Subject: Robot for deliveries in buildings without lifts

Hello,

We deliver groceries and hot meals to older housing estates, and stairs stop every wheeled robot we have tried. We build our own field equipment and want a stair-climbing delivery robot for it, 30 a year. Our technicians will assemble and repair it with ordinary hand tools.

It carries 15 kg in an insulated bag 340 mm wide, 370 mm deep and 250 mm high, locked away from passers-by. The steepest stairs have a rise of 180 mm and a tread of 260 mm; the garden steps are shallow, down to 120 mm on 400 mm. A few routes also have a single kerb of 250 mm, which we would like it to take. Lidded cups spill beyond 15 degrees, so the bag must not lean further than that on a stair. If power fails half way up, the robot has to stay where it is.

On the flat it should keep up with a walker at 5 km/h. A shift is six hours of driving, at an average draw of 150 W. Our depots have 15 A chargers for 25.2 V lithium packs.

The doorways allow a width of 650 mm. In the smallest lifts it may be 850 mm long. Unladen it may weigh 80 kg, the limit of our van ramps. It works outdoors in rain. Anyone nearby must be able to stop everything that moves with one button, in line with ISO 13850.

We aim at a build cost of 14,000 euros per robot, bought parts included, and at most 25,000 euros for all tooling together.

Please tell us plainly if any of this cannot be had.

Regards,
Head of field equipment

The designer's answer:

**What the stairs ask for**

A rise of 180 on a tread of 260 is a slope of 34.7°, with 316 mm from edge to edge. The garden steps have 418 mm. Laden, the robot weighs 86 kg, so the slope pulls with 86 × 9.81 × sin 35° = 484 N. The lift allows 850 mm of length, and that limit shapes most of the layout.

**A wheel that reaches over the edge**

Tracks and legs would both climb. Tracks add weight and scrub floors on every turn; legs need many more drives than 14,000 euros allows. Wheels are simplest, but a rigid one needs a radius of 180 just to have its axle level with the edge. Two of those on a 494 wheelbase make 854 mm, over the limit.

So the wheel is soft. The tyre is natural rubber, 266 across and 32 wide, with an 8 mm rim on 24 curved spokes. Its axle stands 133 up, or 121 once the laden tyre has sagged by 12, which is 59 below the edge. A dent of 133 − √(133² − 59²) = 14 mm brings the tread to the edge, where it can hook on. I estimate 12 mm of dent on a floor and 25 on an edge under 200 N, close to the 211 N that each wheel carries. This is the first thing to test.

A soft rim also folds sideways in a skid turn. Six pairs of aluminium links per wheel tie it to the hub. Their knees fold as the rim dents, but resist side load.

**A wheelbase that keeps the axles out of step**

While one axle climbs a riser, the other has to push. If both meet risers together, nothing pushes. At 494 mm the axles stand 1.56 steps apart on the steep stairs, which is right, but only 1.18 apart on the garden steps. A fixed 632 gives 1.5 there, but exactly 2 on the steep stairs, and a robot 903 mm long.

The chassis therefore telescopes by 138 mm, on two size 15 rails with four carriages. Drawn out, half the laden weight on the rear axle puts 422 × (1 + 225/188) = 927 N on the rear pair of carriages, 464 N each against a rating of 11.4 kN. A self-locking 1000 N actuator moves the slide; even the whole laden weight at a pitch of 45°, 844 × sin 45° = 597 N, stays below that. The wheels' push against a riser comes on top and has to be worked out. Blocks in slots end the travel.

**Keeping the cups upright**

The box hinges over the front axle, and an electric cylinder lifts its rear by up to 35°. A hinge under the middle would dip the front edge by (268 − 127) × sin 35° = 81 mm more, and the box would have to stand higher.

Because the axles climb in turn, the chassis briefly reaches about 45° on the steep stairs. The bag then leans about 10°. Its middle lies about 260 mm behind the front axle, and the rear axle 494 × cos 45° = 349 mm, so the load stays between the wheels. But when the rear tyres leave their tread they bear on an edge 349 − 119 = 230 mm back, while the robot's weight, two thirds of it on the rear axle, acts 349 × 2/3 = 233 mm back: it could topple backwards. The slide must be drawn out part way on steep stairs too, and be shut again for the last riser, where a longer wheelbase would set the pan on the edge. How far has to be worked out: the weight must stay ahead of the edge under the rear tyres, and the axles must not meet risers together, as they do at 632. The model has no such setting yet, and that holds up its release.

The cylinder's lever shrinks from 95 to 66 mm. With 17 kg of box at 187 mm and 15 kg of cargo at 146 mm from the hinge, it needs 53 N m / 0.066 m = 800 N of its 1500 N. It turns the box at 11° a second or more, so the robot takes stairs at 0.1 m/s. The box tilts one way only: the robot must go down backwards, and it has a camera at each end.

**Four drives and their brakes**

One motor per side with a chain would be cheaper, but the chain's length would change with the wheelbase. Each wheel has its own 250 W gearmotor of 25:1, two end to end on an axle, with 22 mm between them.

- Slope: 484 / 4 × 0.133 = 16 N m per wheel, against 18 rated.
- Edge, with all the weight on the rear pair: 422 N × 0.119 = 50 N m. Drivers with a peak of 45 for a second would miss that, and an edge taken at 0.1 m/s asks for more than the rated torque for about two. So the drivers give a fifth more, 60 N m, for two seconds at every step, since the dent is only estimated. The gearmotors have to be tested at that load.
- Holding: a 3 N m spring-applied brake gives 3 × 25 = 75 N m, against 16 on the slope and 50 on the worst edge, which a 2 N m brake would only just match. It is 64 across and clears the deck by 1 mm.

The gearbox does not carry the wheel. A 25 mm C45 steel shaft runs in two 6005 bearings with centres 24 apart. A skid turn at a grip of 0.8 loads the outer one with about 1.4 kN, against some 6.5 kN static.

**A frame that a job shop can cut**

At 30 a year, castings and weld fixtures do not pay. The frame is 6061 plate, laser-cut, drilled and bolted edge to face; dowels set the side plates square. Edge threads of M5 call for plate near 9.5 mm, so thinner steel is no way out: roughly 9 kg of plates would become 26, and the robot would pass 80 kg. The battery tray, the brackets and the box floor are bent from 5052 sheet. Hubs, shafts and housings are turned.

The tooling limit decides the covers. Five injection moulds would use it up, so the five curved covers are vacuum-formed ABS on simple tools, with draft and rounded corners, trimmed afterwards. The box shell is flat ABS bent hot. Small cable combs and trims are printed. The tyre needs the one real mould.

**Power, cables and the stop circuit**

The pack holds 25.2 V × 40 Ah = 1008 Wh; the shift needs 900. It lies between the frame plates. Five drag-chain cables roll under it as the slide moves. The 8 mm power cable bends at a radius of 60, 7.5 diameters, and the others at 40, at least 8 diameters.

The stop button has two normally closed contacts in series. Open, they cut the supply of wheels, actuators, doors and locks, and the brakes close. The computer stays on.

Rain gets in through the slotted deck. The units on the belly pan are sealed, the control board there sits in a gasketed case, and the pan drains. Foam seals the cargo room.

**Bought parts**

Gearmotors, brakes, encoders, actuators, rails, bearings, battery, drivers, computer, lidar, cameras, locks and door motors are bought. One control board, used twice, runs chassis and box.

**Building and mending it**

Each wheel drive is built on the bench with its plate. The front frame comes first; the rear frame slides on, then actuator, pan, battery and covers. The box is built up on its hinge, and the wheels go on last. The nose cap comes off by two screws and bares the front driver and converter. Changing the pack is slow: raise the box, draw out the wheelbase, unscrew the sleeve. I accept that because it charges in place, in about three hours: 40 / 15 = 2.7, and the last of the charge goes in more slowly.

**Check against the brief**

- Steep stairs and garden steps: the steep ones missed until the slide's setting for them is worked out, since the robot could topple backwards; both to be tested, the steep ones with that setting. At a landing, with the slide shut, the pan passes 19 mm over the edge with round tyres, about 7 after they sag, and only about 2 while the rear tyres are pressed 14 mm into the last riser. As the sag is an estimate, this gap has to be measured on the laden robot.
- Kerb of 250: missed. The edge would stand 34 mm above the axle line and the pan's underside only 14; the nose, 222 up, is too low as well. A higher belly would lift the box and everything on it. Could those few kerbs be given a ramp?
- Lean under 15°: about 10° worked out; to be tested with the cylinder's lag.
- Holds without power: to be tested. The brakes hold 75 N m against 50 on the worst edge; the grip on wet steps is unproven. The brakes have no hand release; a stranded robot must be fed through its charge socket.
- 15 kg and the bag: met. The room is 375 × 417 × 277 mm between screw heads and lock keepers. A spring shoots an 8 mm bolt 7 mm into each door's keeper; its resistance to forcing is to be tested.
- 5 km/h: 6.0 at 120 rpm with round tyres, but 5.5 if they roll on the sagged radius of 121, an estimate, and less as the pack runs down; to be measured laden on a nearly empty pack.
- Six hours at 150 W: met with a new pack, 1008 Wh against 900, but missed once it has lost 11% of its capacity; packs commonly serve until they lose 20%. It needs 900 / 0.8 = 1125 Wh, or your consent to earlier replacement.
- Chargers: the socket takes 20 A against 15, but this 25.2 V pack is full at 29.4 V. Do your chargers go that high? Some sold as 25.2 V stop there.
- Width 650: met, 562 over the hub discs.
- Length 850: met, 765 with the slide shut and the box level.
- Mass 80 kg: met, 71 kg by estimate.
- Rain: to be tested. The actuators and the stop button's contacts are bought to IP65, since water could bridge open contacts and defeat the stop.
- Stop button: cuts all ten drives, but falls short of ISO 13850 as drawn. It sits 208 mm up, where the standard advises at least 0.6 m, and lacks the yellow ground. It must move up on to the box, with that ground; conformity is then to be assessed.
- Hand tools: missed in part. Most joints are screws, but bearings, bushes and clinch nuts have to be pressed in, and the liner's corners are welded with hot air. Suppliers must deliver these parts, spares included, ready pressed and welded.
- Cost and tooling: not costed; quotes have to be added up against both limits before release. Laser-cut plate, formed covers, printed small parts and the shared board serve them.

There is no suspension beyond the tyres, so on uneven ground one wheel may carry little. The other three then need 484 / 3 × 0.133 = 21 N m on the slope, over the rated 18, so the motors' heating has to be worked out.

design.py (build123d, millimetres) builds the pieces and their assembly, and ends with product, the parts list, where each made piece names the folder of its shop programs. Its other words: bodies: what moves as one, the first standing still; joins: how the copies of a body hold; joints: a tree, each at 0 in the pose drawn; after: joints that move first; holds_by: the pair that keeps a setting, or hand, or load; stops: copies that meet at the end of a range; loops: pins that close a linkage; couples: gears, screws, belts and cables; rolls: how it runs on the floor; cables: drawn only; order: each copy with the way it comes from, and how far; show: about six seconds of the product at work; along: threaded on before the wire is fixed; carries: the load of its use; yearly: how many are made in a year; spec: the ratings, loads, sizes and flows of such a product; drives: what moves each axis; tools: tool points with their payload; unit: two parts of one bought reducer or screw. Part 1 of 4:

FILE: design.py
"""Stair-climbing delivery robot: four airless wheels, a telescoping chassis and a cargo box that stays level.

X points to the robot's right, Y forward, Z up; the origin is on the floor under the seam of the chassis.
Chassis pieces are drawn in these axes. Box pieces have theirs at the middle of the box's lower front edge.
Wheel pieces have Z along the axle, outward from the gearbox's flange.
"""
import math
from collections import defaultdict
from functools import cache

from build123d import *


# ---- Stock
THICK, PLATE, SHEET, THIN = 9.53, 7.94, 3.04, 1.9  # aluminium plate and sheet
WALL = 3  # plastic covers
FOAM = 6  # soft polyurethane foam, 6 kPa when squeezed by a third
BAR = 19.05  # square bar
PITCH = {3: 0.5, 4: 0.7, 5: 0.8, 6: 1, 8: 1.25, 10: 1.5}
CLEAR = {3: 3.4, 4: 4.5, 5: 5.5, 6: 6.6, 10: 11}
SINK = 2.24  # a countersunk head, in screw diameters
EDGE = 0.5  # lead-in chamfers
BUSH_COLLAR = 1  # the flange of a plastic bush

# ---- Axes
AXLE_Y, AXLE_Z = 247, 133
MOUNT_X = 186  # the gearboxes' flanges
TRAVEL = 138  # the wheelbase grows by this
HINGE_Z = 295  # over the front axle
TILT, TILT_MAX = 27, 35
HINGE_IN_BOX = (-127, -78)
DOOR_X, DOOR_Y, DOOR_SWING = 201, -12, 100

# ---- Wheel
TYRE_R, TYRE_W, TYRE_Z, RIM_T = 133, 32, 57, 8  # rubber of 92 Shore A: under 200 N a wheel gives 12 on a floor and 25 on a step's edge
SPOKES, SPOKE_T, WINDOW_R = 24, 8, 2
SPOKE_ARC = ((64, -31), (98, -19), (130, 2))  # radius and angle of root, middle and tip
RING_R, RING_T, LOBE_R = 68, 7, 7
TYRE_GRIP = 0.8  # the inner ring is moulded this much proud of each face, and hub and disc squeeze it flush
BOLTS = 6
HUB_SCREW_R, RIM_BOLT_ANGLE, RIM_EYE_R, RIM_EYE_D, RIM_SPACER_L = 54, 8, 7, 5.2, 18
RIM_BOLT_R = 121
DISC_R, DISC_T, CROWN_R, CROWN_H, DISC_SEAT = 70, 5, 40, 1, 1.2
DRUM_R, HUB_Z, HUB_END, HUB_RECESS_D, END_RECESS_D = 46, 58, 80.5, 62, 36
# The knees lie 80 from the axle and fold inward: the links clear the ground and the bearing housing to a dent of 42
PIVOT_R, PIVOT_ANGLE, INNER_LINK_L, OUTER_LINK_L, LINK_W, LINK_TIP_W, LINK_T = 58, 18, 38, 50, 19, 13, PLATE
PIVOT_D, PIVOT_L, PIVOT_THREAD, LINK_BUSH_D = 10, 10, (8, 8), 12  # the pins at hub and knee carry the tyre's side load
RIM_PIN_D, RIM_PIN_THREAD, RIM_BUSH_D = 6, (5, 6), 8
WHEEL_TURNS = {"front": -20, "rear": 0}
LINK_Z = TYRE_Z - RIM_SPACER_L  # the face of the inner links that the outer ones run on
FLANGE_Z = LINK_Z + LINK_T + BUSH_COLLAR
DISC_Z = TYRE_Z + TYRE_W

# ---- Wheel bearings and drive
SHAFT_D, BEARING_D, BEARING_W, BEARING_Z, SPACER_L = 25, 47, 12, 9, 12  # 6005
OUTER_Z = BEARING_Z + 2 * BEARING_W + SPACER_L
SHOULDER_D, COLLAR_D, SEAL_Z, SEAL_W = 42, 30, 48, 7
HOUSING_D, HOUSING_END, HOUSING_FLANGE_D, HOUSING_SQUARE, HOUSING_FLANGE_T, SPIGOT_L = 58, 55.5, 82, 62, 8, 4
SHAFT_Z, SHAFT_END, SOCKET_END, SOCKET_KEY_END = 5, 80, 36, 30
RUN_OUT_D, RUN_OUT_W = 20, 3  # the groove that the socket's keyway runs out into
BEARING_SEAT, BEARING_BORE, END_THREAD = 25.01, 47.01, 21  # k6 and H7: the inner rings are pressed on, the outer ones slide in
END_WASHER = (34.5, 7)
SHAFT_CLIP = (23.9, 1.2, 1.3)  # DIN 471 25: groove diameter, ring, groove width
BORE_CLIP = (49.5, 1.75, 1.85)  # DIN 472 47
KEY_W, KEY_H, KEY_L, KEY_Z, KEY_SINK, KEY_RISE = 8, 7, 20, 69, 4, 3.3  # DIN 6885 A
SLIP = 0.02  # off a shaft that is pushed in by hand
MOTOR_W, PILOT_D, MOTOR_PCD = 60, 50, 70  # gearbox flange 60, pilot 50, four M5 on 70
GEARBOX_L, MOTOR_L, OUTPUT_D, OUTPUT_L, OUTPUT_KEY_W, OUTPUT_KEY_RISE, RATIO = 58, 74, 14, 30, 5, 2.3, 25
BRAKE_D, BRAKE_L, BRAKE_PCD, ROTOR_D, ENCODER_D, ENCODER_L = 64, 29, 52, 8, 36, 14
BRAKE_Z = -GEARBOX_L - MOTOR_L
ENCODER_DISC, ENCODER_GAP, ENCODER_ROOM_D, ROTOR_FLAT, SET_SCREW = (22, 8), 3.5, 26, 3.5, (3, 8)  # the disc slides on, and a set screw bears on the shaft's flat
SET_SCREW_Z = BRAKE_Z - BRAKE_L - 8.5
MOTOR_HOLES = [(a * MOTOR_PCD / math.sqrt(8), b * MOTOR_PCD / math.sqrt(8)) for a in (-1, 1) for b in (-1, 1)]

# ---- Frames
SIDE_X = MOUNT_X + PLATE
BULKHEAD_Y, FRAME_LOW, BULKHEAD_TOP, FRAME_TOP = 203, 93, 186, 268
DECK_Y, DECK_Z, FRONT_END, REAR_END, NOSE_END = BULKHEAD_Y + THICK, 166, 283, 278, 284
DECK_TOP, DECK_MID = DECK_Z + THICK, DECK_Z + THICK / 2
DECK_WINDOW = (148, 22, 252)  # length, width, y
BULKHEAD_SCREWS_Z, DECK_SCREWS_Y, DECK_SCREW_X = (115, 150, 176), (228, 262), 90
GUARD_SCREW_X, GUARD_SCREWS_Y = 60, (232, 262)
DOWEL, DOWELS_Z, DOWEL_HOLE = (6, 16), (101, 163), 9.5  # ISO 2338: they set each side plate square on its bulkhead
DOWEL_SLOT = (8, DOWEL[0] + SLIP)  # the lower dowel places the plate; the upper one stands in an upright slot and only clocks it
RAIL_Z, RAIL_L, RAIL_H, RAIL_PITCH, CARRIAGES_Y, CARRIAGE_HOLES = 217, 400, 28, 60, (-160, 28), 26  # size 15 profile rail
RAIL_HOLES_Y = [RAIL_PITCH * k for k in range(-3, 4)]
RAIL_PIN, RAIL_PINS_Y, RAIL_PIN_Z, RAIL_PIN_OUT = (3, 10), (-150, 150), RAIL_Z - 9, 3  # ISO 2338: a rail is pushed down on two of them
SHIM, SHIM_T = (40, 36), 0.46  # under each carriage; a thinner or thicker one takes up the frames' error in width
ARM_LOW, ARM_TOP = 196, 258
# Sleeve and side plates lap 149 under the front cover, and still 10 at the longest wheelbase: no gap opens
SLEEVE_Y, SLEEVE_TOP, SLEEVE_SLOT_Y, SLEEVE_SCREWS_Y, SLEEVE_SIDE_TOP = 149, 278.8, 25, (30, 120), 274
GLIDE, GLIDE_AT = (60, 8, 1), (110, 6)
WALL_X, WALL_TOP, WALL_Y = 184, 258, NOSE_END + SHEET  # the upright of the front guard
STOP_Y, STOP_Z, STOP_BLOCK, STOP_SCREWS, STOP_SLOT = 180, 247, (37, 25.4, 12.7), 14, 16
INNER_X = MOUNT_X - RAIL_H - SHIM_T - THICK
INNER_MID = INNER_X + THICK / 2
PAN_Z, TAIL_Y = 150, -197
PAN_SCREWS_Y, INNER_SCREWS_Y, PAD_Y = (-175, -60, 70, 185), (224, 266), 178
DRAIN, DRAINS_Y = (40, 6), (-150, -50, 50, 150)
LUG_R, HINGE_D, BUSH_D, BUSH_L = 18, 16, 18, 12
PIN_HEAD_D, PIN_HEAD_T, PIN_L, PIN_SCREW_R = 36, 3, 23, 13
CHEEK_X = INNER_X - BUSH_COLLAR - 0.1 - THICK
CHEEK_MID = CHEEK_X + THICK / 2
CLEVIS_L, CLEVIS_W, CLEVIS_H, CLEVIS_BASE, CLEVIS_PIN_Z = 76, 25.4, 34.925, 8, 22
CLEVIS_GAP, CLEVIS_CHEEK, CLEVIS_R, CLEVIS_SCREW_X, EYE_D, EYE_W = 20.4, 9.5, 10, 32, 10, 20
SLIDE_Z, FOOT_Y, KEY_HOLE_D = 174, 226, 12.5
SLIDE_EYES = 2 * (BULKHEAD_Y - CLEVIS_PIN_Z)
BATTERY, BATTERY_Y, BATTERY_Z = (287, 130, 76), -67, 196  # 56 cells 21700 stand in a grid of 12 by 5, beside the protection board
BATTERY_LEDGE, BATTERY_PAD, BATTERY_PAD_X = (13, 30, 12), (10, 20), -15
TRAY_SCREWS_Y, TRAY_SCREW_Z, TRAY_LIP, STRAP, STRAP_X = (-105, -30), 212, 22, (30, 25), -6
SOCKET_AT, SOCKET, SOCKET_EARS = (-105, -67), (40, 24, 22), 56
PLUG_L, CONTACT, CONTACT_PITCH = 14, (8, 26, 3), 16
BRIDGE_Y, BRIDGE_LOW, BRIDGE_NOTCH, BRIDGE_SCREWS_Y, BRIDGE_SCREW_Z = (-272, -92), 246, (92, -232), (-255, -110), 257
TAIL_GAP, TAIL_SPAN, TAIL_WING, TAIL_SCREWS = 20, (-102, -26), (-95, -49), ((-262, 215), (-245, 215))

# ---- Electrics: middle, size, and the pitch of the two screws
COMPUTER = ((88, 44), (104, 84, 56), 96)
FUSE_BLOCK = ((-92, 60), (84, 52, 34), 66)
CONTACTOR = ((-92, 152), (44, 44, 56), 58)
DRIVER, REAR_DRIVER_AT = ((104, 50, 28), 116), (102, -244)
NOSE_UNITS_Z, RESISTOR, CONVERTER = 242, (-118, (66, 30, 24), 78), (118, (64, 44, 24), 76)  # on the upright, under the nose cap
NOSE_UNITS = {"Wheel driver": (0, *DRIVER), "Brake resistor": RESISTOR, "Converter": CONVERTER}
GROMMETS_X, GROMMET_Z = (-40, 40, 118), 190
IMU, CHASSIS_IMU_AT, BOX_IMU_AT = ((36, 26, 12), 48), (-105, -150), (100, -400)
BOARD, BOARD_HOLES, BOARD_LIFT = (104, 86, 1.6), (94, 76), 8
SOCKETS = {"supply": (-32, -35), **{f"bus {k}": (-29 + 16 * k, -36) for k in (1, 2, 3, 4)}, "motor 1": (-33, 35), "motor 2": (-11.3, 35),
           **{f"out {k}": (-3 + 8.5 * k, 36) for k in (1, 2, 3, 4)}, "stop": (46, 23), "speaker": (-46, 22),
           **{f"in {k + 1}": (46 if k < 3 else -46, -20 + 14 * (k % 3)) for k in range(6)}}
CHASSIS_BOARD_AT, BOX_BOARD_AT = (92, 145), (-110, -385)
CASE, CASE_T, CASE_R, CASE_POSTS, CASE_POST_D, CASE_FOAM, CASE_SEAL_GAP = (111, 93, 32), 2.5, 3, (90, 102), 8, 5, 3.5
CASE_CABLES = {"supply": 5, "bus 1": 4, "bus 2": 4, "bus 3": 4, "bus 4": 6, "motor 1": 5, "motor 2": 5, "out 1": 4, "out 2": 4, "stop": 5}
MAIN_SWITCH_AT, MAIN_SWITCH_D, MAIN_SWITCH_L = (-98, 194), 16, 30
INLET_AT, INLET_D, INLET_L = (-128, 194), 20, 22
EAR_T, M4_STANDOFF = 3, (7.1, 6)  # the units' ears; hole and length of a self-clinching standoff
CLINCH_D = 5.4  # hole of a self-clinching M4 nut

# ---- Cable clamps: each cable's diameter and place
# The five cables over the slide are high-flex drag-chain cables with a PUR sheath, for a moving bend radius of 7.5 diameters
SLIDE_CABLES = {"power": (8, 187), "bus": (4, 179), "stop": (5, 173), "lamp": (4, 167), "motor": (5, 161)}
HINGE_CABLES = {"rear camera": (4, 56), "lidar": (5, 68), "front camera": (4, 80), "antenna": (3, 92), "bus": (6, 104)}
LOOP_POST_X, LOOP_ARM_X, LOOP_CLAMP_Y, LOOP_CLAMP_TOP = 45, 136, -145, 193
LANE_X, MOVING_LEG_X, POWER_FEED = 28, 142, (74, PAN_Z + 4)  # the power cable comes to the post on the pan, under the other four
POWER_LOOP, THIN_LOOP = (60, -5), (40, -12)  # radius, and the crown's Y at the shortest wheelbase
LOOP_LIP, LOOP_TOE, LOOP_GAP = 4, 6, 2  # the loop post's edges beyond the cables' middles, and its gap to the actuator's gear case
HINGE_CLAMP_AT, BOX_CLAMP_AT, HINGE_CLAMP_H, CLAMP_LOW = (176, 226), (-170, 16), 17, 11
CLAMP_T, CLAMP_W, CLAMP_SCREWS, CLAMP_SCREW_Z, CLAMP_GRIP, FOOT_SCREWS = 9, 20, 12, 181, 0.4, 22
PILOT_HOLE, PASS_HOLE = 2.3, 3.2  # for 2.9 tapping screws

# ---- Chassis covers
COVER_X, COVER_TOP, COVER_LOW, COVER_DRAFT, COVER_R, SEAM = 198, 283, 150, 1.5, 12, 1
REAR_Y, REAR_LOW, REAR_LEAN, REAR_R = -312, 90, 8.5, 28
NOSE_Y, NOSE_LEAN, NOSE_R, NOSE_SEAM_Y = 357, 1.5, 16, 310
# Under this height the tyres stand 65 ahead of all else: the laden nose passes 26 over a riser of 180
NOSE_LOW, NOSE_SCREW_X, NOSE_STANDOFF_L, NOSE_LIP = 222, 176, 65, (360, 36)
SLOT_X, SLOT_END, OPENING_X, OPENING_Y, TRIM_R = 32, -200, 184, (203, 298), 7
TRIM_T, TRIM_DEEP, TRIM_SHALLOW, TRIM_STEP_Y, SLOT_WIDE_X = 6, 22, 7, -142, 38
REAR_ARCH = [(-120, COVER_LOW, 8), (-124, 218, 8), (-162, 258, 8), (-264, 258, 14), (-267, 184, 8), (-289, 168, 8)]
FRONT_ARCH = [(148, COVER_LOW, 8), (172, 198, 20), (192, 207, 20), (274, 207, 12), (300, NOSE_LOW, 8)]
COVER_SCREW_X, COVER_SCREWS_Y = 140, (-260, -213, -105)
SIDE_SCREWS, SIDE_WASHER_T = ((238, 245), (236, 224)), 3
# On the rear face: across, and down the face from the deck
LIGHT_BAR, LIGHT_BAR_AT = (226, 20), -71
BUTTON_AT, BUTTON_HOLE_D, FACE_SCREW_X, FACE_SCREW_AT = (-152, -76), 52, 100, -39
NOTCH_X, NOTCH_AT, NOTCH_R = (62, 73), -130, 10

# ---- Box
BOX_X, BOX_H, BOX_R, SHELL_Y, VISOR_Y, VISOR_Z = 225, 380, 30, -490, 11, (322, 338)
SHELL_SCREWS = [(-472, 21), (-34, 21), (-472, 333), (-252, 333), (-36, 333)]
SHELL_ANCHOR, SHELL_SLOT = SHELL_SCREWS[2], 7  # the shell grows and shrinks from this screw; slots under the other heads point at it
SIDE_LIGHT, SIDE_LIGHT_W, SIDE_LIGHT_R = [(-422, 342), (-398, 190), (-24, 190)], 11, 28  # it ends under the roof's bend
NECK_Y, NECK_X, NECK_KNEE, NECK_DEEP, NECK_DRAFT, NECK_R = (-400, -81), 190, (171, -168, -60), 88, 3, 8
NECK_CUT, ROD_SLOT, NECK_WINDOW, NECK_SCREWS_Y = (40, -312), (41, -479, -412), (22, -358, 34, 44), (-435, -62)
NECK_PLUG_AT, NECK_PLUG_D = (-96, -22), 6
FACE_Y, FACE_LEAN, BEZEL_DRAFT, BEZEL_R, BEZEL_LOW_R = -536, 3.5, 3, 5, 10
# On the box's rear face: across, and up the face
BAND_X, BAND_Z, BAND_W, BAND_R, BAND_EDGE_R, FACE_T = 219, (45, 374), (35, 27), (32, 10), 8, 10
BAND_GROOVE, BAND_STRIP = (11, 3), (8, 2.5)
PANEL_X, PANEL_Z, PANEL_R, PANEL_EDGE = 183, (32, 346), 9, 2
PANEL_LINES, PANEL_MIDDLE_X, PANEL_LINE, PANEL_RECESS = (115, 190, 265), 105, (4, 1.5), (16, 3)
CAMERA_Z, CAMERA, CAMERA_NOSE, CAMERA_WINDOW = 65, (112, 25, 26), (102, 18, 14), (107, 22)
SONARS_X, SONAR_Z, SONAR_D, BEZEL_SCREW_X, BEZEL_SCREW_Z = (158, 191), 16, 14, 107, 20
LIDAR_Y, LIDAR_Z, LIDAR_D, LIDAR_WINDOW_D, LIDAR_H, LIDAR_FINS, LIDAR_PCD = -255, 447, 80, 72, (22, 27, 18), 24, 62
TURRET_D, TURRET_H, TURRET_R, ROOF_HOLE_D = 120, 87, 17, 96
LIDAR_SEAL = (88, 77)
ANTENNA_AT, ANTENNA_L, ANTENNA_LEAN, ANTENNA_D, ANTENNA_HEAD = (-90, -208), 366, 5, 11, (28, 60)
# Inside the box
INSIDE_X = BOX_X - WALL
FLOOR_Z, FLOOR_LOW, FLOOR_FRONT, FLOOR_REAR, FLOOR_TONGUE_X, SILL_X = 33, 4, -1, -488, 125, 185
UNDER_Z = FLOOR_Z - SHEET
CEILING_Z, CEILING_LIP, HEADER_Y = 320, 346, 10
ATTIC_Z = CEILING_Z + SHEET
PILLARS_Y, CROSS_BAR_X = (-462, -44), 170
ROD_EYE = (PILLARS_Y[0], UNDER_Z - CLEVIS_PIN_Z)
CHEEK_Y, CHEEK_SCREWS_Y = (-476, -26), (-300, -210, -120, -40)
CABLE_HOLE, CABLE_HOLE_AT = (70, 22), (80, -490)
CARGO, LINER_T, LINER_R, LINER_FRONT, LINER_SCREW_X = (380, 280), 2, 3, -9.5, 100  # 380 x 420 x 280 clear
LINER_BACK, PILLAR_X, LINER_SCREWS_Z, LINER_ROOF_Y = PILLARS_Y[0] + BAR / 2, CARGO[0] / 2 + LINER_T + BAR / 2, (70, 280), -70
POST_D, POST_FLAT, POST_Z, JOURNAL_D, JOURNAL_L, DOOR_SHAFT_D = 15.875, 6.5, (34.2, 318.8), 8, 7, 6
POST_SOCKET, TOP_JOURNAL_D, TOP_JOURNAL_Z, TOP_BUSH_D, CROSS_PIN, CROSS_PIN_Z = (6.1, 16), 10, 322, 12, (2, 14), 314
LEAF_X, LEAF_Z, LEAF_SCREWS_Z, GASKET_W, GASKET_LIP = (2, 215), (34.3, 317.5), (62, 176, 290), 8, 2  # the two lips just meet, so either leaf may shut first
LEAF_Y = DOOR_Y + POST_FLAT
LOCK_AT, LOCK, LOCK_EARS, BOLT_D, BOLT_OUT, BOLT_STROKE, BOLT_HOLE = (82, -21), (25, 42), 38, 8, 21, 10, 10
KEEPER, KEEPER_TOP, KEEPER_SCREWS, KEEPER_MOUTH = (32, 25.4, BAR), 309, 20, 14
DOOR_MAGNET, MAGNET_HOLE, MAGNET_AT = (10, 3), 10.1, (20, 309)  # the reed over it lies along the magnet's axis
DOOR_MOTOR_HOLES = [(x, y) for x in (-25, 8) for y in (-9, 9)]
REAR_CAMERA_Y, FRONT_CAMERA_Y, CAMERA_SCREWS, BRACKET, BRACKET_SCREWS = -509, -48.5, 45, (70, 32, 12), (44, 22)
REAR_VIEW, FRONT_VIEW, PANE_Z = (CAMERA_Z - FLOOR_Z, 0), (39.5, 20), 348  # height and downward tilt; the front camera sees the ground from 0.65 m ahead
PANEL_SCREW_AT, SPEAKER_AT, SPEAKER_D = (116, 338), (92, 351), 40
MAST_D, MAST_BORE, MAST_FLANGE, MAST_PCD = 44, 20, (74, 8), 32
LED_LEAD, LAMP_END_Y, LAMP_PLATE_W, LAMP_SCREW_Z, LAMP_NOTCH = (200, 60), -38, 14, 180, (209, -434, -408)
LINER_CORNER, SEAM_FOAM = 6, 1.5
HEADER_SEAL_W, HEADER_SEAL_Z, HEADER_SQUEEZE, CAMERA_SQUEEZE = 6, 329, 1.5, 1

# ---- Cylinders: gear case from and to, its width, the motor's offset, diameter and end, the tube's size and end, the rod
TILT_GEARS, TILT_W, TILT_MOTOR, TILT_TUBE, TILT_ROD = (24, 58), 48, (47, 40, 150), (46, 280), 22
SLIDE_GEARS, SLIDE_W, SLIDE_MOTOR, SLIDE_TUBE, SLIDE_ROD = (24, 54), 38, (38, 34, 118), (33, 340), 20

# ---- Screws: head diameter, head height and key size
HEADS = {"Cap": {3: (5.5, 3, 2.5), 4: (7, 4, 3), 5: (8.5, 5, 4)},
         "Button": {3: (5.7, 1.65, 2), 4: (7.6, 2.2, 2.5), 5: (9.5, 2.75, 3)},
         "Countersunk": {d: (SINK * d, (SINK - 1) * d / 2, key) for d, key in ((4, 2.5), (5, 3), (6, 4), (10, 6))}}
STANDARDS = {"Cap": "ISO4762", "Button": "ISO7380", "Countersunk": "ISO10642"}

UP = (Align.CENTER, Align.CENTER, Align.MIN)
DOWN = (Align.CENTER, Align.CENTER, Align.MAX)
SIDES = (1, -1)
X, Y, Z = Vector(1, 0, 0), Vector(0, 1, 0), Vector(0, 0, 1)


def sin(a):
    return math.sin(math.radians(a))


def cos(a):
    return math.cos(math.radians(a))


def tan(a):
    return math.tan(math.radians(a))


def polar(r, a):
    return Vector(r * cos(a), r * sin(a))


def facing(at, way, x=None):
    """A place whose Z points that way."""
    return Location(Plane(origin=at, z_dir=way, x_dir=x))


REAR_FACE = Plane(origin=(0, REAR_Y, COVER_TOP), x_dir=X, z_dir=(0, -cos(REAR_LEAN), -sin(REAR_LEAN)))
TAIL_FACE = REAR_FACE.offset(-WALL - TAIL_GAP)
BOX_FACE = Plane(origin=(0, FACE_Y, 0), x_dir=X, z_dir=(0, -cos(FACE_LEAN), -sin(FACE_LEAN)))
BOX = Pos(0, AXLE_Y, HINGE_Z) * Rot(-TILT, 0, 0) * Pos(0, -HINGE_IN_BOX[0], -HINGE_IN_BOX[1])
FOOT = Vector(0, FOOT_Y, DECK_TOP + CLEVIS_PIN_Z)
ROD_END = (BOX * Pos(0, *ROD_EYE)).position
CYLINDER_EYES = (ROD_END - FOOT).length
CYLINDER = facing(FOOT, ROD_END - FOOT, X)


# ---- Features that many pieces share

def outline(*corners):
    """A polygon; a corner's third number is its radius."""
    points = [c[:2] for c in corners]
    area = sum(a[0] * b[1] - a[1] * b[0] for a, b in zip(points, points[1:] + points[:1]))
    with BuildSketch() as flat:
        Polygon(*(points if area > 0 else points[::-1]), align=None)
        for x, y, r in (c for c in corners if len(c) == 3):
            fillet(flat.vertices().sort_by_distance((x, y, 0))[0], r)
    return flat.sketch


def both_sides(*corners):
    """The corners of a right half, then their mirror images."""
    return [*corners, *[(-c[0], *c[1:]) for c in reversed(corners)]]


def stripe(corners, radius, wide):
    """A band with round ends along a line with rounded corners."""
    with BuildLine() as line:
        FilletPolyline(*corners, radius=radius)
    with BuildSketch() as band:
        SlotArc(line.wire(), wide)
    return band.sketch


def turned(*points):
    """A round body from (radius, z) points."""
    with BuildPart() as body:
        with BuildSketch(Plane.XZ):
            add(outline(*points))
        revolve(axis=Axis.Z)
    return body.part


@cache
def blind_thread(d, depth):
    """The room of a tapped hole under z = 0, with its deeper core hole and the drill's point."""
    core, deep = (d - PITCH[d]) / 2, depth + 3 * PITCH[d]
    return turned((0, 0), (d / 2, 0), (d / 2, -depth), (core, -depth), (core, -deep), (0, -deep - core / tan(59)))


def blind_hole(d, depth):
    """The room of a plain hole under z = 0, with the drill's point."""
    return turned((0, 0), (d / 2, 0), (d / 2, -depth), (0, -depth - d / 2 / tan(59)))


@cache
def countersunk(d, depth):
    """The room of a countersunk clearance hole under z = 0."""
    head, r = SINK * d / 2, CLEAR[d] / 2
    return turned((0, 0), (head, 0), (r, r - head), (r, -depth), (0, -depth))


def flange(at, out, up, width, leg, t=SHEET, r=None, angle=90):
    """A bend and its straight leg. at is the middle of the edge, on the inner face; the sheet runs toward out and turns toward up."""
    r = r or t
    point = lambda radius, a: Vector(radius * sin(a), r - radius * cos(a))
    run = polar(leg, angle)
    with BuildPart() as bend:
        with BuildSketch(Plane(origin=at, x_dir=out, z_dir=Vector(out).cross(Vector(up)))):
            with BuildLine():
                for radius in (r, r + t):
                    ThreePointArc(point(radius, 0), point(radius, angle / 2), point(radius, angle))
                Line(point(r, 0), point(r + t, 0))
                Polyline(point(r, angle), point(r, angle) + run, point(r + t, angle) + run, point(r + t, angle))
            make_face()
        extrude(amount=width / 2, both=True)
    return bend.part


def pair(at, pitch, along=X):
    """Two screws about a middle."""
    return [Vector(at) + along * (s * pitch / 2) for s in SIDES]


def board_holes(at):
    return [Vector(at[0] + a * BOARD_HOLES[0] / 2, at[1] + b * BOARD_HOLES[1] / 2) for a in SIDES for b in SIDES]


# ---- Wheel

def knee():
    """Where the two links of one rim bolt meet."""
    pivot, bolt = polar(PIVOT_R, PIVOT_ANGLE), polar(RIM_BOLT_R, RIM_BOLT_ANGLE)
    span, way = (bolt - pivot).length, (bolt - pivot).normalized()
    along = (INNER_LINK_L**2 - OUTER_LINK_L**2 + span**2) / (2 * span)
    return pivot + way * along + way.cross(Z) * math.sqrt(INNER_LINK_L**2 - along**2)


@cache
def make_tyre():
    step = 360 / SPOKES
    with BuildSketch() as gaps:
        Circle(TYRE_R - RIM_T)
        Circle(RING_R, mode=Mode.SUBTRACT)
        for k in (0, 1):
            SlotArc(ThreePointArc(*[polar(r, a + RIM_BOLT_ANGLE + k * step) for r, a in SPOKE_ARC], mode=Mode.PRIVATE), SPOKE_T, mode=Mode.SUBTRACT)
    with BuildSketch() as window:
        add(gaps.faces().sort_by(SortBy.AREA)[0])
        fillet(window.vertices(), WINDOW_R)
    with BuildPart() as tyre:
        with BuildSketch() as section:
            Circle(TYRE_R)
            with PolarLocations(0, SPOKES):
                add(window.sketch, mode=Mode.SUBTRACT)
            Circle(RING_R - RING_T, mode=Mode.SUBTRACT)
            with PolarLocations(HUB_SCREW_R + LOBE_R / 2, BOLTS):
                SlotCenterToCenter(LOBE_R, 2 * LOBE_R)  # lobes that carry the torque
            with PolarLocations(HUB_SCREW_R, BOLTS):
                Circle(3.1, mode=Mode.SUBTRACT)
            with PolarLocations(RIM_BOLT_R, BOLTS, RIM_BOLT_ANGLE):
                Circle(RIM_EYE_R)
                Circle(RIM_EYE_D / 2, mode=Mode.SUBTRACT)
        extrude(amount=TYRE_W / 2, both=True)
        with BuildSketch():
            add(section.sketch)
            Circle(RING_R - EDGE, mode=Mode.INTERSECT)
        extrude(amount=TYRE_W / 2 + TYRE_GRIP, both=True)
    return tyre.part


@cache
def make_hub():
    top, bore = DISC_Z, SHAFT_D / 2
    with BuildPart() as hub:
        add(turned((HUB_RECESS_D / 2, FLANGE_Z), (DISC_R - EDGE, FLANGE_Z), (DISC_R, FLANGE_Z + EDGE), (DISC_R, TYRE_Z), (DRUM_R - SLIP, TYRE_Z),
                   (DRUM_R - SLIP, top - EDGE), (DRUM_R - SLIP - EDGE, top), (END_RECESS_D / 2, top), (END_RECESS_D / 2, HUB_END), (bore, HUB_END),
                   (bore, HUB_Z + EDGE), (bore + EDGE, HUB_Z), (HUB_RECESS_D / 2, HUB_Z)))
        with Locations((0, 0, HUB_Z)):
            Box(bore + KEY_RISE, KEY_W, HUB_END - HUB_Z, align=(Align.MIN, Align.CENTER, Align.MIN), mode=Mode.SUBTRACT)
        with PolarLocations(HUB_SCREW_R, BOLTS):
            Hole(6 / 2)
        for side in SIDES:  # one ring of pivots for a right wheel, one for a left
            with PolarLocations(PIVOT_R, BOLTS, side * PIVOT_ANGLE):
                Hole(PIVOT_THREAD[0] / 2)
    return hub.part


@cache
def make_hub_disc():
    spigot = END_RECESS_D / 2 - 0.1
    with BuildPart() as disc:
        add(turned((0, -DISC_SEAT), (spigot - EDGE, -DISC_SEAT), (spigot, EDGE - DISC_SEAT), (spigot, 0), (DISC_R, 0), (DISC_R, DISC_T - 2), (DISC_R - 2, DISC_T),
                   (CROWN_R + CROWN_H, DISC_T), (CROWN_R, DISC_T + CROWN_H), (0, DISC_T + CROWN_H)))
        with Locations((0, 0, DISC_T)), PolarLocations(HUB_SCREW_R, BOLTS):
            add(countersunk(6, DISC_T), mode=Mode.SUBTRACT)
    return disc.part


@cache
def make_end_washer():
    r, (d, high) = END_WASHER[0] / 2, (10, END_WASHER[1])
    with BuildPart() as washer:
        add(turned((0, 0), (r, 0), (r, high - EDGE), (r - EDGE, high), (0, high)))
        with Locations((0, 0, high)):
            add(countersunk(d, high), mode=Mode.SUBTRACT)
    return washer.part


def link(length, first, second, tip=LINK_W):
    """A bar with two eyes; tip is its width at the second."""
    flank = math.degrees(math.acos((LINK_W - tip) / (2 * length)))
    with BuildPart() as bar:
        with BuildSketch():
            with BuildLine():
                root = CenterArc((0, 0), LINK_W / 2, flank, 360 - 2 * flank)
                end = CenterArc((length, 0), tip / 2, -flank, 2 * flank)
                Line(root @ 1, end @ 0)
                Line(end @ 1, root @ 0)
            make_face()
            Circle(first / 2, mode=Mode.SUBTRACT)
            with Locations((length, 0)):
                Circle(second / 2, mode=Mode.SUBTRACT)
        extrude(amount=LINK_T)
    return bar.part


@cache
def make_inner_link():
    """A bush at the hub, and the thread for the knee's pin."""
    return link(INNER_LINK_L, LINK_BUSH_D, PIVOT_THREAD[0])


@cache
def make_outer_link():
    return link(OUTER_LINK_L, LINK_BUSH_D, RIM_BUSH_D, LINK_TIP_W)


@cache
def make_wheel_shaft():
    r, seat, collar, groove = SHAFT_D / 2, BEARING_SEAT / 2, COLLAR_D / 2, BEARING_Z - SHAFT_CLIP[2]
    with BuildPart() as shaft:
        add(turned((0, SOCKET_END), (OUTPUT_D / 2, SOCKET_END), (OUTPUT_D / 2, SHAFT_Z + EDGE), (OUTPUT_D / 2 + EDGE, SHAFT_Z), (seat - EDGE, SHAFT_Z), (seat, SHAFT_Z + EDGE),
                   (seat, groove), (SHAFT_CLIP[0] / 2, groove), (SHAFT_CLIP[0] / 2, BEARING_Z), (seat, BEARING_Z), (seat, OUTER_Z), (collar - EDGE, OUTER_Z), (collar, OUTER_Z + EDGE),
                   (collar, HUB_Z), (r - SLIP / 2, HUB_Z), (r - SLIP / 2, SHAFT_END - EDGE), (r - SLIP / 2 - EDGE, SHAFT_END), (0, SHAFT_END)))
        with Locations((0, 0, SHAFT_END)):
            add(blind_thread(10, END_THREAD), mode=Mode.SUBTRACT)
        with BuildSketch(Plane.YZ.offset(r - KEY_SINK)), Locations((0, KEY_Z)):
            SlotOverall(KEY_L, KEY_W, rotation=90)
        extrude(amount=KEY_H, mode=Mode.SUBTRACT)
        with Locations((0, 0, SOCKET_KEY_END)):
            Cylinder(RUN_OUT_D / 2, RUN_OUT_W, align=UP, mode=Mode.SUBTRACT)
        Box(OUTPUT_D / 2 + OUTPUT_KEY_RISE, OUTPUT_KEY_W, SOCKET_KEY_END, align=(Align.MIN, Align.CENTER, Align.MIN), mode=Mode.SUBTRACT)
    return shaft.part


@cache
def make_bearing_housing():
    seat, spigot, low, top = BEARING_BORE / 2, (PILOT_D - SLIP) / 2, PLATE - SPIGOT_L, PLATE + HOUSING_FLANGE_T
    with BuildPart() as housing:
        add(turned((SHOULDER_D / 2, low), (spigot - EDGE, low), (spigot, low + EDGE), (spigot, PLATE), (HOUSING_FLANGE_D / 2, PLATE), (HOUSING_FLANGE_D / 2, top),
                   (HOUSING_D / 2, top), (HOUSING_D / 2, HOUSING_END - EDGE), (HOUSING_D / 2 - EDGE, HOUSING_END), (seat + EDGE, HOUSING_END), (seat, HOUSING_END - EDGE),
                   (seat, OUTER_Z + BORE_CLIP[2]), (BORE_CLIP[0] / 2, OUTER_Z + BORE_CLIP[2]), (BORE_CLIP[0] / 2, OUTER_Z), (seat, OUTER_Z), (seat, BEARING_Z), (SHOULDER_D / 2, BEARING_Z)))
        Box(HOUSING_SQUARE, HOUSING_SQUARE, HOUSING_END, align=UP, mode=Mode.INTERSECT)
        with Locations(*MOTOR_HOLES):
            Hole(CLEAR[5] / 2)
    return housing.part


@cache
def make_bearing_spacer():
    """It lies between the inner rings."""
    with BuildPart() as spacer:
        Cylinder(COLLAR_D / 2, SPACER_L, align=UP)
        Hole(SHAFT_D / 2 + 0.05)
    return spacer.part


# ---- Frames

def axle_plate(shape, way):
    """The outer plate of the front (1) or rear (-1) axle, from x = 0 outward, with its holes for drive, bulkhead, deck and guard."""
    with BuildPart() as plate:
        with BuildSketch(Plane.YZ):
            add(shape)
            with Locations((way * AXLE_Y, AXLE_Z)):
                Circle(PILOT_D / 2, mode=Mode.SUBTRACT)
                with Locations(*MOTOR_HOLES):
                    Circle(CLEAR[5] / 2, mode=Mode.SUBTRACT)
            with Locations(*side_screws(way)):
                Circle(CLEAR[5] / 2, mode=Mode.SUBTRACT)
            with Locations(side_dowels(way)[0]):
                Circle(DOWEL[0] / 2, mode=Mode.SUBTRACT)
            add(dowel_slot(way), mode=Mode.SUBTRACT)
        extrude(amount=PLATE)
        with Locations(*[facing((PLATE / 2, way * y, FRAME_LOW), -Z) for y in GUARD_SCREWS_Y]):
            add(blind_thread(4, 9), mode=Mode.SUBTRACT)
    return plate.part


def side_dowels(way):
    return [(way * (BULKHEAD_Y + THICK / 2), z) for z in DOWELS_Z]


def dowel_slot(way, stock=0):
    """In Y and Z; stock is what a roughing cut leaves on its wall."""
    with BuildSketch() as slot:
        with Locations(side_dowels(way)[1]):
            SlotOverall(*[size - 2 * stock for size in DOWEL_SLOT], rotation=90)
    return slot.sketch


def side_screws(way):
    return [(way * (BULKHEAD_Y + THICK / 2), z) for z in BULKHEAD_SCREWS_Z] + [(way * y, DECK_MID) for y in DECK_SCREWS_Y]


@cache
def make_wheel_plate():
    back = BULKHEAD_Y - 2
    with BuildPart() as plate:
        add(axle_plate(outline((back, FRAME_LOW), (FRONT_END, FRAME_LOW, 4), (FRONT_END, BULKHEAD_TOP, 10), (AXLE_Y + 5, ARM_TOP, 10), (back, ARM_TOP, 4)), 1))
        with Locations(*[facing((0, y, z), X) for y, z in SIDE_SCREWS]):
            Hole(4 / 2)
    return plate.part


@cache
def make_right_side_plate():
    knee_y, tip = -BULKHEAD_Y + 4, RAIL_L / 2
    shape = outline((-REAR_END, FRAME_LOW, 3), (knee_y, FRAME_LOW, 3), (knee_y, COVER_LOW - 6, 20), (-100, ARM_LOW, 40), (-14, ARM_LOW, 6), (-6, COVER_LOW, 4),
                    (SLEEVE_Y - 2, COVER_LOW, 4), (SLEEVE_Y + 6, ARM_LOW, 6), (tip, ARM_LOW, 4), (tip, ARM_TOP, 4), (SLEEVE_Y + 6, ARM_TOP, 4), (SLEEVE_Y, SLEEVE_SIDE_TOP, 4),
                    (-6, SLEEVE_SIDE_TOP, 6), (-18, FRAME_TOP, 6), (-REAR_END, FRAME_TOP, 8))
    with BuildPart() as plate:
        add(axle_plate(shape, -1))
        with Locations(*[facing((0, y, RAIL_Z), X) for y in RAIL_HOLES_Y]):
            Hole(4 / 2)
        with Locations(*[facing((0, y, RAIL_PIN_Z), X) for y in RAIL_PINS_Y]):
            Hole(RAIL_PIN[0] / 2)
        with Locations(*[facing(p, X) for p in pair((PLATE, STOP_Y, STOP_Z), STOP_SCREWS, Y)]):
            add(countersunk(5, PLATE), mode=Mode.SUBTRACT)
        with Locations(facing((0, -SLIDE_EYES / 2, SLIDE_Z), X)):
            Hole(KEY_HOLE_D / 2)
        with Locations(*[facing((PLATE, y, z), X) for y, z in [*TAIL_SCREWS, *[(y, BRIDGE_SCREW_Z) for y in BRIDGE_SCREWS_Y + SLEEVE_SCREWS_Y]]]):
            add(countersunk(4, PLATE), mode=Mode.SUBTRACT)
    return plate.part


@cache
def make_left_side_plate():
    with BuildPart() as plate:
        add(make_right_side_plate())
        mirror(about=Plane.YZ, mode=Mode.REPLACE)
    return plate.part


@cache
def make_inner_plate():
    """A side of the front half: it carries two carriages, the slide's stops and one bush of the box's hinge."""
    toe, ear = FRONT_END - 4, COVER_TOP - WALL - 3
    top = [(AXLE_Y - 34, FRAME_TOP, 8), (PAD_Y + 16, FRAME_TOP, 5), (PAD_Y + 10, ear, 3), (PAD_Y - 10, ear, 3), (PAD_Y - 16, FRAME_TOP, 5)]
    with BuildPart() as plate:
        with BuildSketch(Plane.YZ):
            add(outline((TAIL_Y, PAN_Z), (BULKHEAD_Y, PAN_Z), (BULKHEAD_Y, DECK_TOP), (toe, DECK_TOP), (toe, 200, 20), (AXLE_Y + LUG_R - 2, HINGE_Z + LUG_R, LUG_R - 2),
                        (AXLE_Y - LUG_R + 7, HINGE_Z + LUG_R, LUG_R - 2), *top, (TAIL_Y, FRAME_TOP, 6)))
            with Locations((AXLE_Y, HINGE_Z)):
                Circle(BUSH_D / 2, mode=Mode.SUBTRACT)
            with Locations(*pair((0, SLIDE_Z), SLIDE_EYES)):
                Circle(KEY_HOLE_D / 2, mode=Mode.SUBTRACT)  # a key reaches the pins of the wheelbase actuator here
            with Locations((STOP_Y - TRAVEL / 2, STOP_Z)):
                RectangleRounded(TRAVEL + STOP_BLOCK[1], STOP_SLOT, 1.5, mode=Mode.SUBTRACT)
            with Locations(*[(y, RAIL_Z) for y in CARRIAGES_Y]), GridLocations(CARRIAGE_HOLES, CARRIAGE_HOLES, 2, 2):
                Circle(CLEAR[4] / 2, mode=Mode.SUBTRACT)
            with Locations(*[(y, TRAY_SCREW_Z) for y in TRAY_SCREWS_Y]):
                Circle(4 / 2, mode=Mode.SUBTRACT)
            with Locations(*pair(HINGE_CLAMP_AT, FOOT_SCREWS)):
                Circle(PASS_HOLE / 2, mode=Mode.SUBTRACT)
        extrude(amount=THICK / 2, both=True)
        with Locations(*[facing((0, y, PAN_Z), -Z) for y in PAN_SCREWS_Y]):
            add(blind_thread(4, 11), mode=Mode.SUBTRACT)
        with Locations(*[facing((0, y, DECK_TOP), -Z) for y in INNER_SCREWS_Y], (0, BATTERY_Y, FRAME_TOP)):
            add(blind_thread(5, 12), mode=Mode.SUBTRACT)
    return plate.part


@cache
def make_carriage_shim():
    with BuildPart() as shim:
        with BuildSketch():
            RectangleRounded(*SHIM, 2)
            with GridLocations(CARRIAGE_HOLES, CARRIAGE_HOLES, 2, 2):
                Circle(CLEAR[4] / 2, mode=Mode.SUBTRACT)
        extrude(amount=SHIM_T)
    return shim.part


@cache
def make_stop_block():
    """It stands on a side plate of the rear half and runs in the slot of an inner plate."""
    with BuildPart() as block:
        Box(*STOP_BLOCK, align=(Align.MAX, Align.CENTER, Align.CENTER))
        with Locations(*[facing(p, X) for p in pair((0, 0), STOP_SCREWS, Y)]):
            add(blind_thread(5, 14), mode=Mode.SUBTRACT)
    return block.part


@cache
def make_bulkhead():
    left, right = INNER_X - 0.2, INNER_X + THICK + 0.2
    with BuildPart() as plate:
        with BuildSketch(Plane.XZ):
            add(outline(*both_sides((MOUNT_X, FRAME_LOW), (MOUNT_X, BULKHEAD_TOP), (right, BULKHEAD_TOP), (right, DECK_TOP), (left, DECK_TOP), (left, BULKHEAD_TOP))))
            with Locations(*pair((0, DECK_MID), 2 * DECK_SCREW_X)):
                Circle(CLEAR[5] / 2, mode=Mode.SUBTRACT)
            with Locations(*pair((0, SLIDE_Z), 2 * CLEVIS_SCREW_X)):
                Circle(5 / 2, mode=Mode.SUBTRACT)
            with Locations(*pair((LOOP_ARM_X, CLAMP_SCREW_Z), CLAMP_SCREWS)):
                Circle(PASS_HOLE / 2, mode=Mode.SUBTRACT)
        extrude(amount=THICK / 2, both=True)
        with Locations(*[facing((s * MOUNT_X, 0, z), X * s) for s in SIDES for z in BULKHEAD_SCREWS_Z]):
            add(blind_thread(5, 14), mode=Mode.SUBTRACT)
        with Locations(*[facing((s * MOUNT_X, 0, z), X * s) for s in SIDES for z in DOWELS_Z]):
            add(blind_hole(DOWEL[0], DOWEL_HOLE), mode=Mode.SUBTRACT)
        with Locations(*[facing((s * GUARD_SCREW_X, 0, FRAME_LOW), -Z) for s in SIDES]):
            add(blind_thread(4, 9), mode=Mode.SUBTRACT)
    return plate.part


def axle_deck(end, way):
    """The plate over two gearmotors, with a window for their cables."""
    with BuildPart() as deck:
        with BuildSketch(Plane.XY.offset(DECK_Z)):
            add(outline(*both_sides((MOUNT_X, way * DECK_Y), (MOUNT_X, way * end, 6))))
            with Locations((0, way * DECK_WINDOW[2])):
                RectangleRounded(*DECK_WINDOW[:2], 6, mode=Mode.SUBTRACT)
        extrude(amount=THICK)
        with Locations(*[facing((s * MOUNT_X, way * y, DECK_MID), X * s) for s in SIDES for y in DECK_SCREWS_Y],
                       *[facing((s * DECK_SCREW_X, way * DECK_Y, DECK_MID), Y * -way) for s in SIDES]):
            add(blind_thread(5, 14), mode=Mode.SUBTRACT)
    return deck.part


@cache
def make_front_deck():
    with BuildPart() as deck:
        add(axle_deck(NOSE_END, 1))
        with Locations(*pair((0, FOOT_Y), 2 * CLEVIS_SCREW_X)):
            Hole(5 / 2)
        with Locations(*[facing((s * DECK_SCREW_X, NOSE_END, DECK_MID), Y) for s in SIDES]):
            add(blind_thread(4, 9), mode=Mode.SUBTRACT)
        with Locations(*[facing((s * INNER_MID, y, DECK_Z), -Z) for s in SIDES for y in INNER_SCREWS_Y]):
            add(countersunk(5, THICK), mode=Mode.SUBTRACT)
    return deck.part


@cache
def make_rear_deck():
    return axle_deck(REAR_END, -1)


def guard_screws(way):
    return [(s * x, way * y) for s in SIDES for x, y in [(GUARD_SCREW_X, BULKHEAD_Y + THICK / 2), *[(MOUNT_X + PLATE / 2, y) for y in GUARD_SCREWS_Y]]]


def guard(end, way):
    """The skid plate under two gearmotors."""
    with BuildPart() as skid:
        with BuildSketch(Plane.XY.offset(FRAME_LOW)):
            add(outline(*both_sides((SIDE_X + 2, way * (BULKHEAD_Y - 2), 3), (SIDE_X + 2, way * end))))
            with Locations(*guard_screws(way)):
                Circle(CLEAR[4] / 2, mode=Mode.SUBTRACT)
        extrude(amount=-SHEET)
    return skid.part


def on_wall(x, z):
    """A place on the front of the front guard's upright."""
    return facing((x, WALL_Y, z), Y, X)


def nose_unit_screws():
    return [(p.X, NOSE_UNITS_Z) for x, _, pitch in NOSE_UNITS.values() for p in pair((x, 0), pitch)]


def nose_screws():
    return [(s * NOSE_SCREW_X, NOSE_UNITS_Z) for s in SIDES]


@cache
def make_front_guard():
    """Its upright is screwed to the front deck, and carries the nose cap and the electrics under it."""
    with BuildPart() as skid:
        add(guard(NOSE_END - SHEET, 1))
        add(flange((0, NOSE_END - SHEET, FRAME_LOW), Y, Z, 2 * SIDE_X + 4, DECK_TOP - FRAME_LOW - SHEET))
        with BuildSketch(Plane.XZ.offset(-WALL_Y)):
            add(outline(*both_sides((WALL_X, DECK_Z), (WALL_X, WALL_TOP, 6))))
            with Locations(*[(x, GROMMET_Z) for x in GROMMETS_X]):
                SlotOverall(*CABLE_HOLE, mode=Mode.SUBTRACT)
        extrude(amount=SHEET)
        for d, spots in ((CLINCH_D, nose_unit_screws()), (CLEAR[4], nose_screws() + [(s * DECK_SCREW_X, DECK_MID) for s in SIDES]),
                         (MAIN_SWITCH_D + 0.5, [MAIN_SWITCH_AT]), (INLET_D + 0.5, [INLET_AT])):
            with Locations(*[on_wall(*at) for at in spots]):
                Hole(d / 2, 2 * SHEET)
    return skid.part


@cache
def make_rear_guard():
    return guard(REAR_END - 2, -1)

@cache
def make_belly_pan():
    edge = INNER_X + THICK + 2
    with BuildPart() as pan:
        with BuildSketch(Plane.XY.offset(PAN_Z)):
            add(outline(*both_sides((edge, TAIL_Y, 6), (edge, BULKHEAD_Y - 2.5, 2))))
            with Locations(*[(s * INNER_MID, y) for s in SIDES for y in PAN_SCREWS_Y]):
                Circle(CLEAR[4] / 2, mode=Mode.SUBTRACT)
            with Locations(*[p for at, _, pitch in (COMPUTER, FUSE_BLOCK, CONTACTOR) for p in pair(at, pitch, Y)], *pair(CHASSIS_IMU_AT, IMU[1])):
                Circle(CLINCH_D / 2, mode=Mode.SUBTRACT)
            with Locations(*pair((LOOP_POST_X, LOOP_CLAMP_Y), CLAMP_SCREWS)):
                Circle(PASS_HOLE / 2, mode=Mode.SUBTRACT)
            with Locations(*board_holes(CHASSIS_BOARD_AT)):
                Circle(4.2 / 2, mode=Mode.SUBTRACT)  # for self-clinching M3 standoffs
            with Locations(*[(0, y) for y in DRAINS_Y]):
                SlotOverall(*DRAIN, mode=Mode.SUBTRACT)  # rain from the deck's slot runs out here
        extrude(amount=-SHEET)
    return pan.part


def case_posts():
    return [Vector(a * CASE_POSTS[0] / 2, b * CASE_POSTS[1] / 2) for a in SIDES for b in SIDES]


@cache
def make_board_case():
    """The wall round the chassis' board, bedded on the pan in sealant; its four posts stop the lid."""
    long, wide, high = CASE
    with BuildPart() as case:
        with BuildSketch():
            RectangleRounded(long, wide, CASE_R)
            with Locations(*pair((0, 0), CASE_POSTS[0])):
                Rectangle(CASE_POST_D - 2, CASE_POSTS[1])
            RectangleRounded(long - 2 * CASE_T, wide - 2 * CASE_T, CASE_R - CASE_T, mode=Mode.SUBTRACT)
        extrude(amount=high)
        with Locations(*case_posts()):
            Cylinder(CASE_POST_D / 2, high + CASE_SEAL_GAP, align=UP)
        with Locations(*[p + Z * (high + CASE_SEAL_GAP) for p in case_posts()]):
            Hole(PILOT_HOLE / 2, 9)
    return case.part


@cache
def make_case_seal():
    """It covers the whole case and grips each cable; the plugs' housings go on after the cables are threaded."""
    with BuildPart() as seal:
        with BuildSketch():
            RectangleRounded(*CASE[:2], CASE_R)
            for socket, d in CASE_CABLES.items():
                with Locations(SOCKETS[socket]):
                    Circle((d - CLAMP_GRIP) / 2, mode=Mode.SUBTRACT)
        extrude(amount=-CASE_FOAM)
    return seal.part


@cache
def make_case_lid():
    with BuildPart() as lid:
        with BuildSketch():
            RectangleRounded(*CASE[:2], CASE_R)
            with Locations(*pair((0, 0), CASE_POSTS[0])):
                SlotCenterToCenter(CASE_POSTS[1], CASE_POST_D + 2, rotation=90)
            with Locations(*case_posts()):
                Circle(PASS_HOLE / 2, mode=Mode.SUBTRACT)
            with Locations(*[SOCKETS[socket] for socket in CASE_CABLES]):
                Circle(max(CASE_CABLES.values()) / 2 + 1.5, mode=Mode.SUBTRACT)
        extrude(amount=WALL)
    return lid.part


@cache
def make_battery_tray():
    x, y = INNER_X - 2 * THIN, BATTERY[1] / 2 + 0.5 - THIN
    with BuildPart() as tray:
        with BuildSketch(Plane.XY.offset(BATTERY_Z)), Locations((0, BATTERY_Y)):
            Rectangle(2 * x, 2 * y - 8)
            Rectangle(2 * x - 8, 2 * y)
        extrude(amount=-THIN)
        for s in SIDES:
            add(flange((s * x, BATTERY_Y, BATTERY_Z), X * s, Z, 2 * y - 8, TRAY_LIP, THIN))
            add(flange((0, BATTERY_Y + s * y, BATTERY_Z), Y * s, Z, 2 * x - 8, TRAY_LIP, THIN))
        with Locations(*[facing((0, y, TRAY_SCREW_Z), X) for y in TRAY_SCREWS_Y]):
            Hole(CLEAR[4] / 2)
        with Locations((*SOCKET_AT, BATTERY_Z)):
            Box(SOCKET[0] - 4, SOCKET[1] - 4, 3 * THIN, mode=Mode.SUBTRACT)
        with Locations(*pair(SOCKET_AT, SOCKET_EARS)):
            Hole(3 / 2)  # for self-clinching M3 studs
    return tray.part


@cache
def make_battery_strap():
    """It reaches from an inner plate over a ledge of the pack; its origin is at the thumb screw."""
    with BuildPart() as strap:
        with BuildSketch():
            with Locations((STRAP_X, 0)):
                RectangleRounded(*STRAP, 3)
            Circle(CLEAR[5] / 2, mode=Mode.SUBTRACT)
        extrude(amount=SHEET)
    return strap.part


@cache
def make_battery_pad():
    with BuildPart() as pad:
        with BuildSketch():
            RectangleRounded(*BATTERY_PAD, 2)
        extrude(amount=-FOAM)
    return pad.part


@cache
def make_sleeve():
    """The rear half's tongue under the front cover, slotted for the tilt cylinder."""
    x, under = MOUNT_X - 2 * SHEET, SLEEVE_TOP - SHEET
    with BuildPart() as sleeve:
        with BuildSketch(Plane.XY.offset(under)):
            add(outline(*both_sides((x, SEAM), (x, SLEEVE_Y), (SLOT_X, SLEEVE_Y, 4), (SLOT_X, SLEEVE_SLOT_Y, TRIM_R))))
        extrude(amount=SHEET)
        for s in SIDES:
            add(flange((s * x, (SEAM + SLEEVE_Y) / 2, under), X * s, -Z, SLEEVE_Y - SEAM, under - SHEET - BRIDGE_LOW))
        with Locations(*[facing((0, y, BRIDGE_SCREW_Z), X) for y in SLEEVE_SCREWS_Y]):
            Hole(CLINCH_D / 2)
    return sleeve.part


@cache
def make_cover_bridge():
    x, under, (back, front) = MOUNT_X - 2 * SHEET, COVER_TOP - WALL - SHEET, BRIDGE_Y
    with BuildPart() as bridge:
        with BuildSketch(Plane.XY.offset(under)):
            add(outline(*both_sides((x, back), (x, front), (BRIDGE_NOTCH[0] / 2, front, 4), (BRIDGE_NOTCH[0] / 2, BRIDGE_NOTCH[1], 6))))
            with Locations(*[(s * COVER_SCREW_X, y) for s in SIDES for y in COVER_SCREWS_Y]):
                Circle(CLINCH_D / 2, mode=Mode.SUBTRACT)
            with Locations(*pair(REAR_DRIVER_AT, DRIVER[1])):
                Circle(M4_STANDOFF[0] / 2, mode=Mode.SUBTRACT)
        extrude(amount=SHEET)
        for s in SIDES:
            add(flange((s * x, (back + front) / 2, under), X * s, -Z, front - back, under - SHEET - BRIDGE_LOW))
        with Locations(*[facing((0, y, BRIDGE_SCREW_Z), X) for y in BRIDGE_SCREWS_Y]):
            Hole(CLINCH_D / 2)
    return bridge.part


@cache
def make_tail_bracket():
    """Behind the rear cover: it carries the stop button, the lamp of the light bar and the cover's two standoffs."""
    x, inner = MOUNT_X - 2 * SHEET, TAIL_FACE.offset(-SHEET)
    with BuildPart() as bracket:
        with BuildSketch(inner):
            add(outline(*both_sides((x - 4, TAIL_SPAN[0], 3), (x - 4, TAIL_WING[0]), (x, TAIL_WING[0]), (x, TAIL_WING[1]), (x - 4, TAIL_WING[1]), (x - 60, TAIL_SPAN[1], 10))))
            with Locations(BUTTON_AT):
                Circle(22.3 / 2, mode=Mode.SUBTRACT)  # 22 mm panel hole
            with Locations(*pair((0, FACE_SCREW_AT), 2 * FACE_SCREW_X)):
                Circle(CLEAR[4] / 2, mode=Mode.SUBTRACT)
            with Locations((0, LIGHT_BAR_AT)):
                Circle(4, mode=Mode.SUBTRACT)  # the lamp's lead
        extrude(amount=SHEET)
        for s in SIDES:
            add(flange(inner.from_local_coords((s * x, sum(TAIL_WING) / 2)), X * s, -inner.z_dir, TAIL_WING[1] - TAIL_WING[0], 36))
        with Locations(*[facing((0, y, z), X) for y, z in TAIL_SCREWS]):
            Hole(CLINCH_D / 2)
    return bracket.part


@cache
def make_clevis():
    with BuildPart() as clevis:
        Box(CLEVIS_GAP + 2 * CLEVIS_CHEEK, CLEVIS_W, CLEVIS_H, align=UP)
        fillet(clevis.edges().filter_by(Axis.X).group_by(Axis.Z)[-1], CLEVIS_R)
        Box(CLEVIS_GAP, CLEVIS_W, CLEVIS_H, align=UP, mode=Mode.SUBTRACT)
        Box(CLEVIS_L, CLEVIS_W, CLEVIS_BASE, align=UP)
        with Locations(*pair((0, 0), 2 * CLEVIS_SCREW_X)):
            Hole(CLEAR[5] / 2)
        for way, d in ((X, EYE_D), (-X, 8)):  # the pin's shoulder passes one cheek and screws into the other
            with Locations(facing((0, 0, CLEVIS_PIN_Z), way)):
                Cylinder(d / 2, CLEVIS_L / 2, align=UP, mode=Mode.SUBTRACT)
    return clevis.part


def keyhole(d, reach):
    """A cable is pressed in from +X through the slit, and is gripped in the hole."""
    with BuildSketch() as room:
        Circle((d - CLAMP_GRIP) / 2)
        Rectangle(reach, 0.7 * d, align=(Align.MIN, Align.CENTER))
    return room.sketch


@cache
def make_loop_post():
    """It grips each cable before and after the tight bend that turns it forward, so that this bend stands still."""
    power_x, thin_x = (MOVING_LEG_X - 2 * radius for radius, _ in (POWER_LOOP, THIN_LOOP))
    left, right = power_x - LOOP_LIP, thin_x + LOOP_LIP
    toe_x, toe_z = (at + LOOP_TOE for at in POWER_FEED)
    with BuildPart() as post:
        with BuildSketch(Plane.XZ):
            add(outline((left, PAN_Z), (toe_x, PAN_Z), (toe_x, toe_z, LOOP_TOE), (right, toe_z), (right, LOOP_CLAMP_TOP), (left, LOOP_CLAMP_TOP)))
            with Locations((0, SLIDE_Z)):
                Circle(SLIDE_W / 2 + LOOP_GAP, mode=Mode.SUBTRACT)
            for name, (d, z) in SLIDE_CABLES.items():
                inboard, outboard = (power_x, Location(POWER_FEED, -90)) if name == "power" else (LANE_X, Pos(thin_x, z))
                with Locations(Location((inboard, z), 180)):
                    add(keyhole(d, CLAMP_W), mode=Mode.SUBTRACT)
                with Locations(outboard):
                    add(keyhole(d, 2 * LOOP_LIP), mode=Mode.SUBTRACT)
        extrude(amount=CLAMP_T / 2, both=True)
        with Locations(*pair((LOOP_POST_X, 0, PAN_Z), CLAMP_SCREWS)):
            Cylinder(PILOT_HOLE / 2, 7.5, align=UP, mode=Mode.SUBTRACT)
    return post.part


@cache
def make_loop_arm():
    """It reaches forward from the rear bulkhead, just over the belly pan; its comb holds the loops' moving legs."""
    back, low = -BULKHEAD_Y - LOOP_CLAMP_Y, PAN_Z + 1.5
    with BuildPart() as arm:
        with BuildSketch(Plane.XZ):
            add(outline(*both_sides((CLAMP_W / 2, low), (CLAMP_W / 2, LOOP_CLAMP_TOP))))
            for d, z in SLIDE_CABLES.values():
                with Locations((MOVING_LEG_X - LOOP_ARM_X, z)):
                    add(keyhole(d, CLAMP_W), mode=Mode.SUBTRACT)
        extrude(amount=CLAMP_T / 2, both=True)
        with BuildSketch(Plane.YZ):
            add(outline((0, low), (0, low + 6), (back + CLAMP_T, low + 6, 4), (back + CLAMP_T, BULKHEAD_TOP, 2), (back, BULKHEAD_TOP), (back, low)))
        extrude(amount=CLAMP_W / 2, both=True)
        with Locations(*[facing(p, Y) for p in pair((0, back, CLAMP_SCREW_Z), CLAMP_SCREWS)]):
            Cylinder(PILOT_HOLE / 2, 7.5, align=UP, mode=Mode.SUBTRACT)
    return arm.part
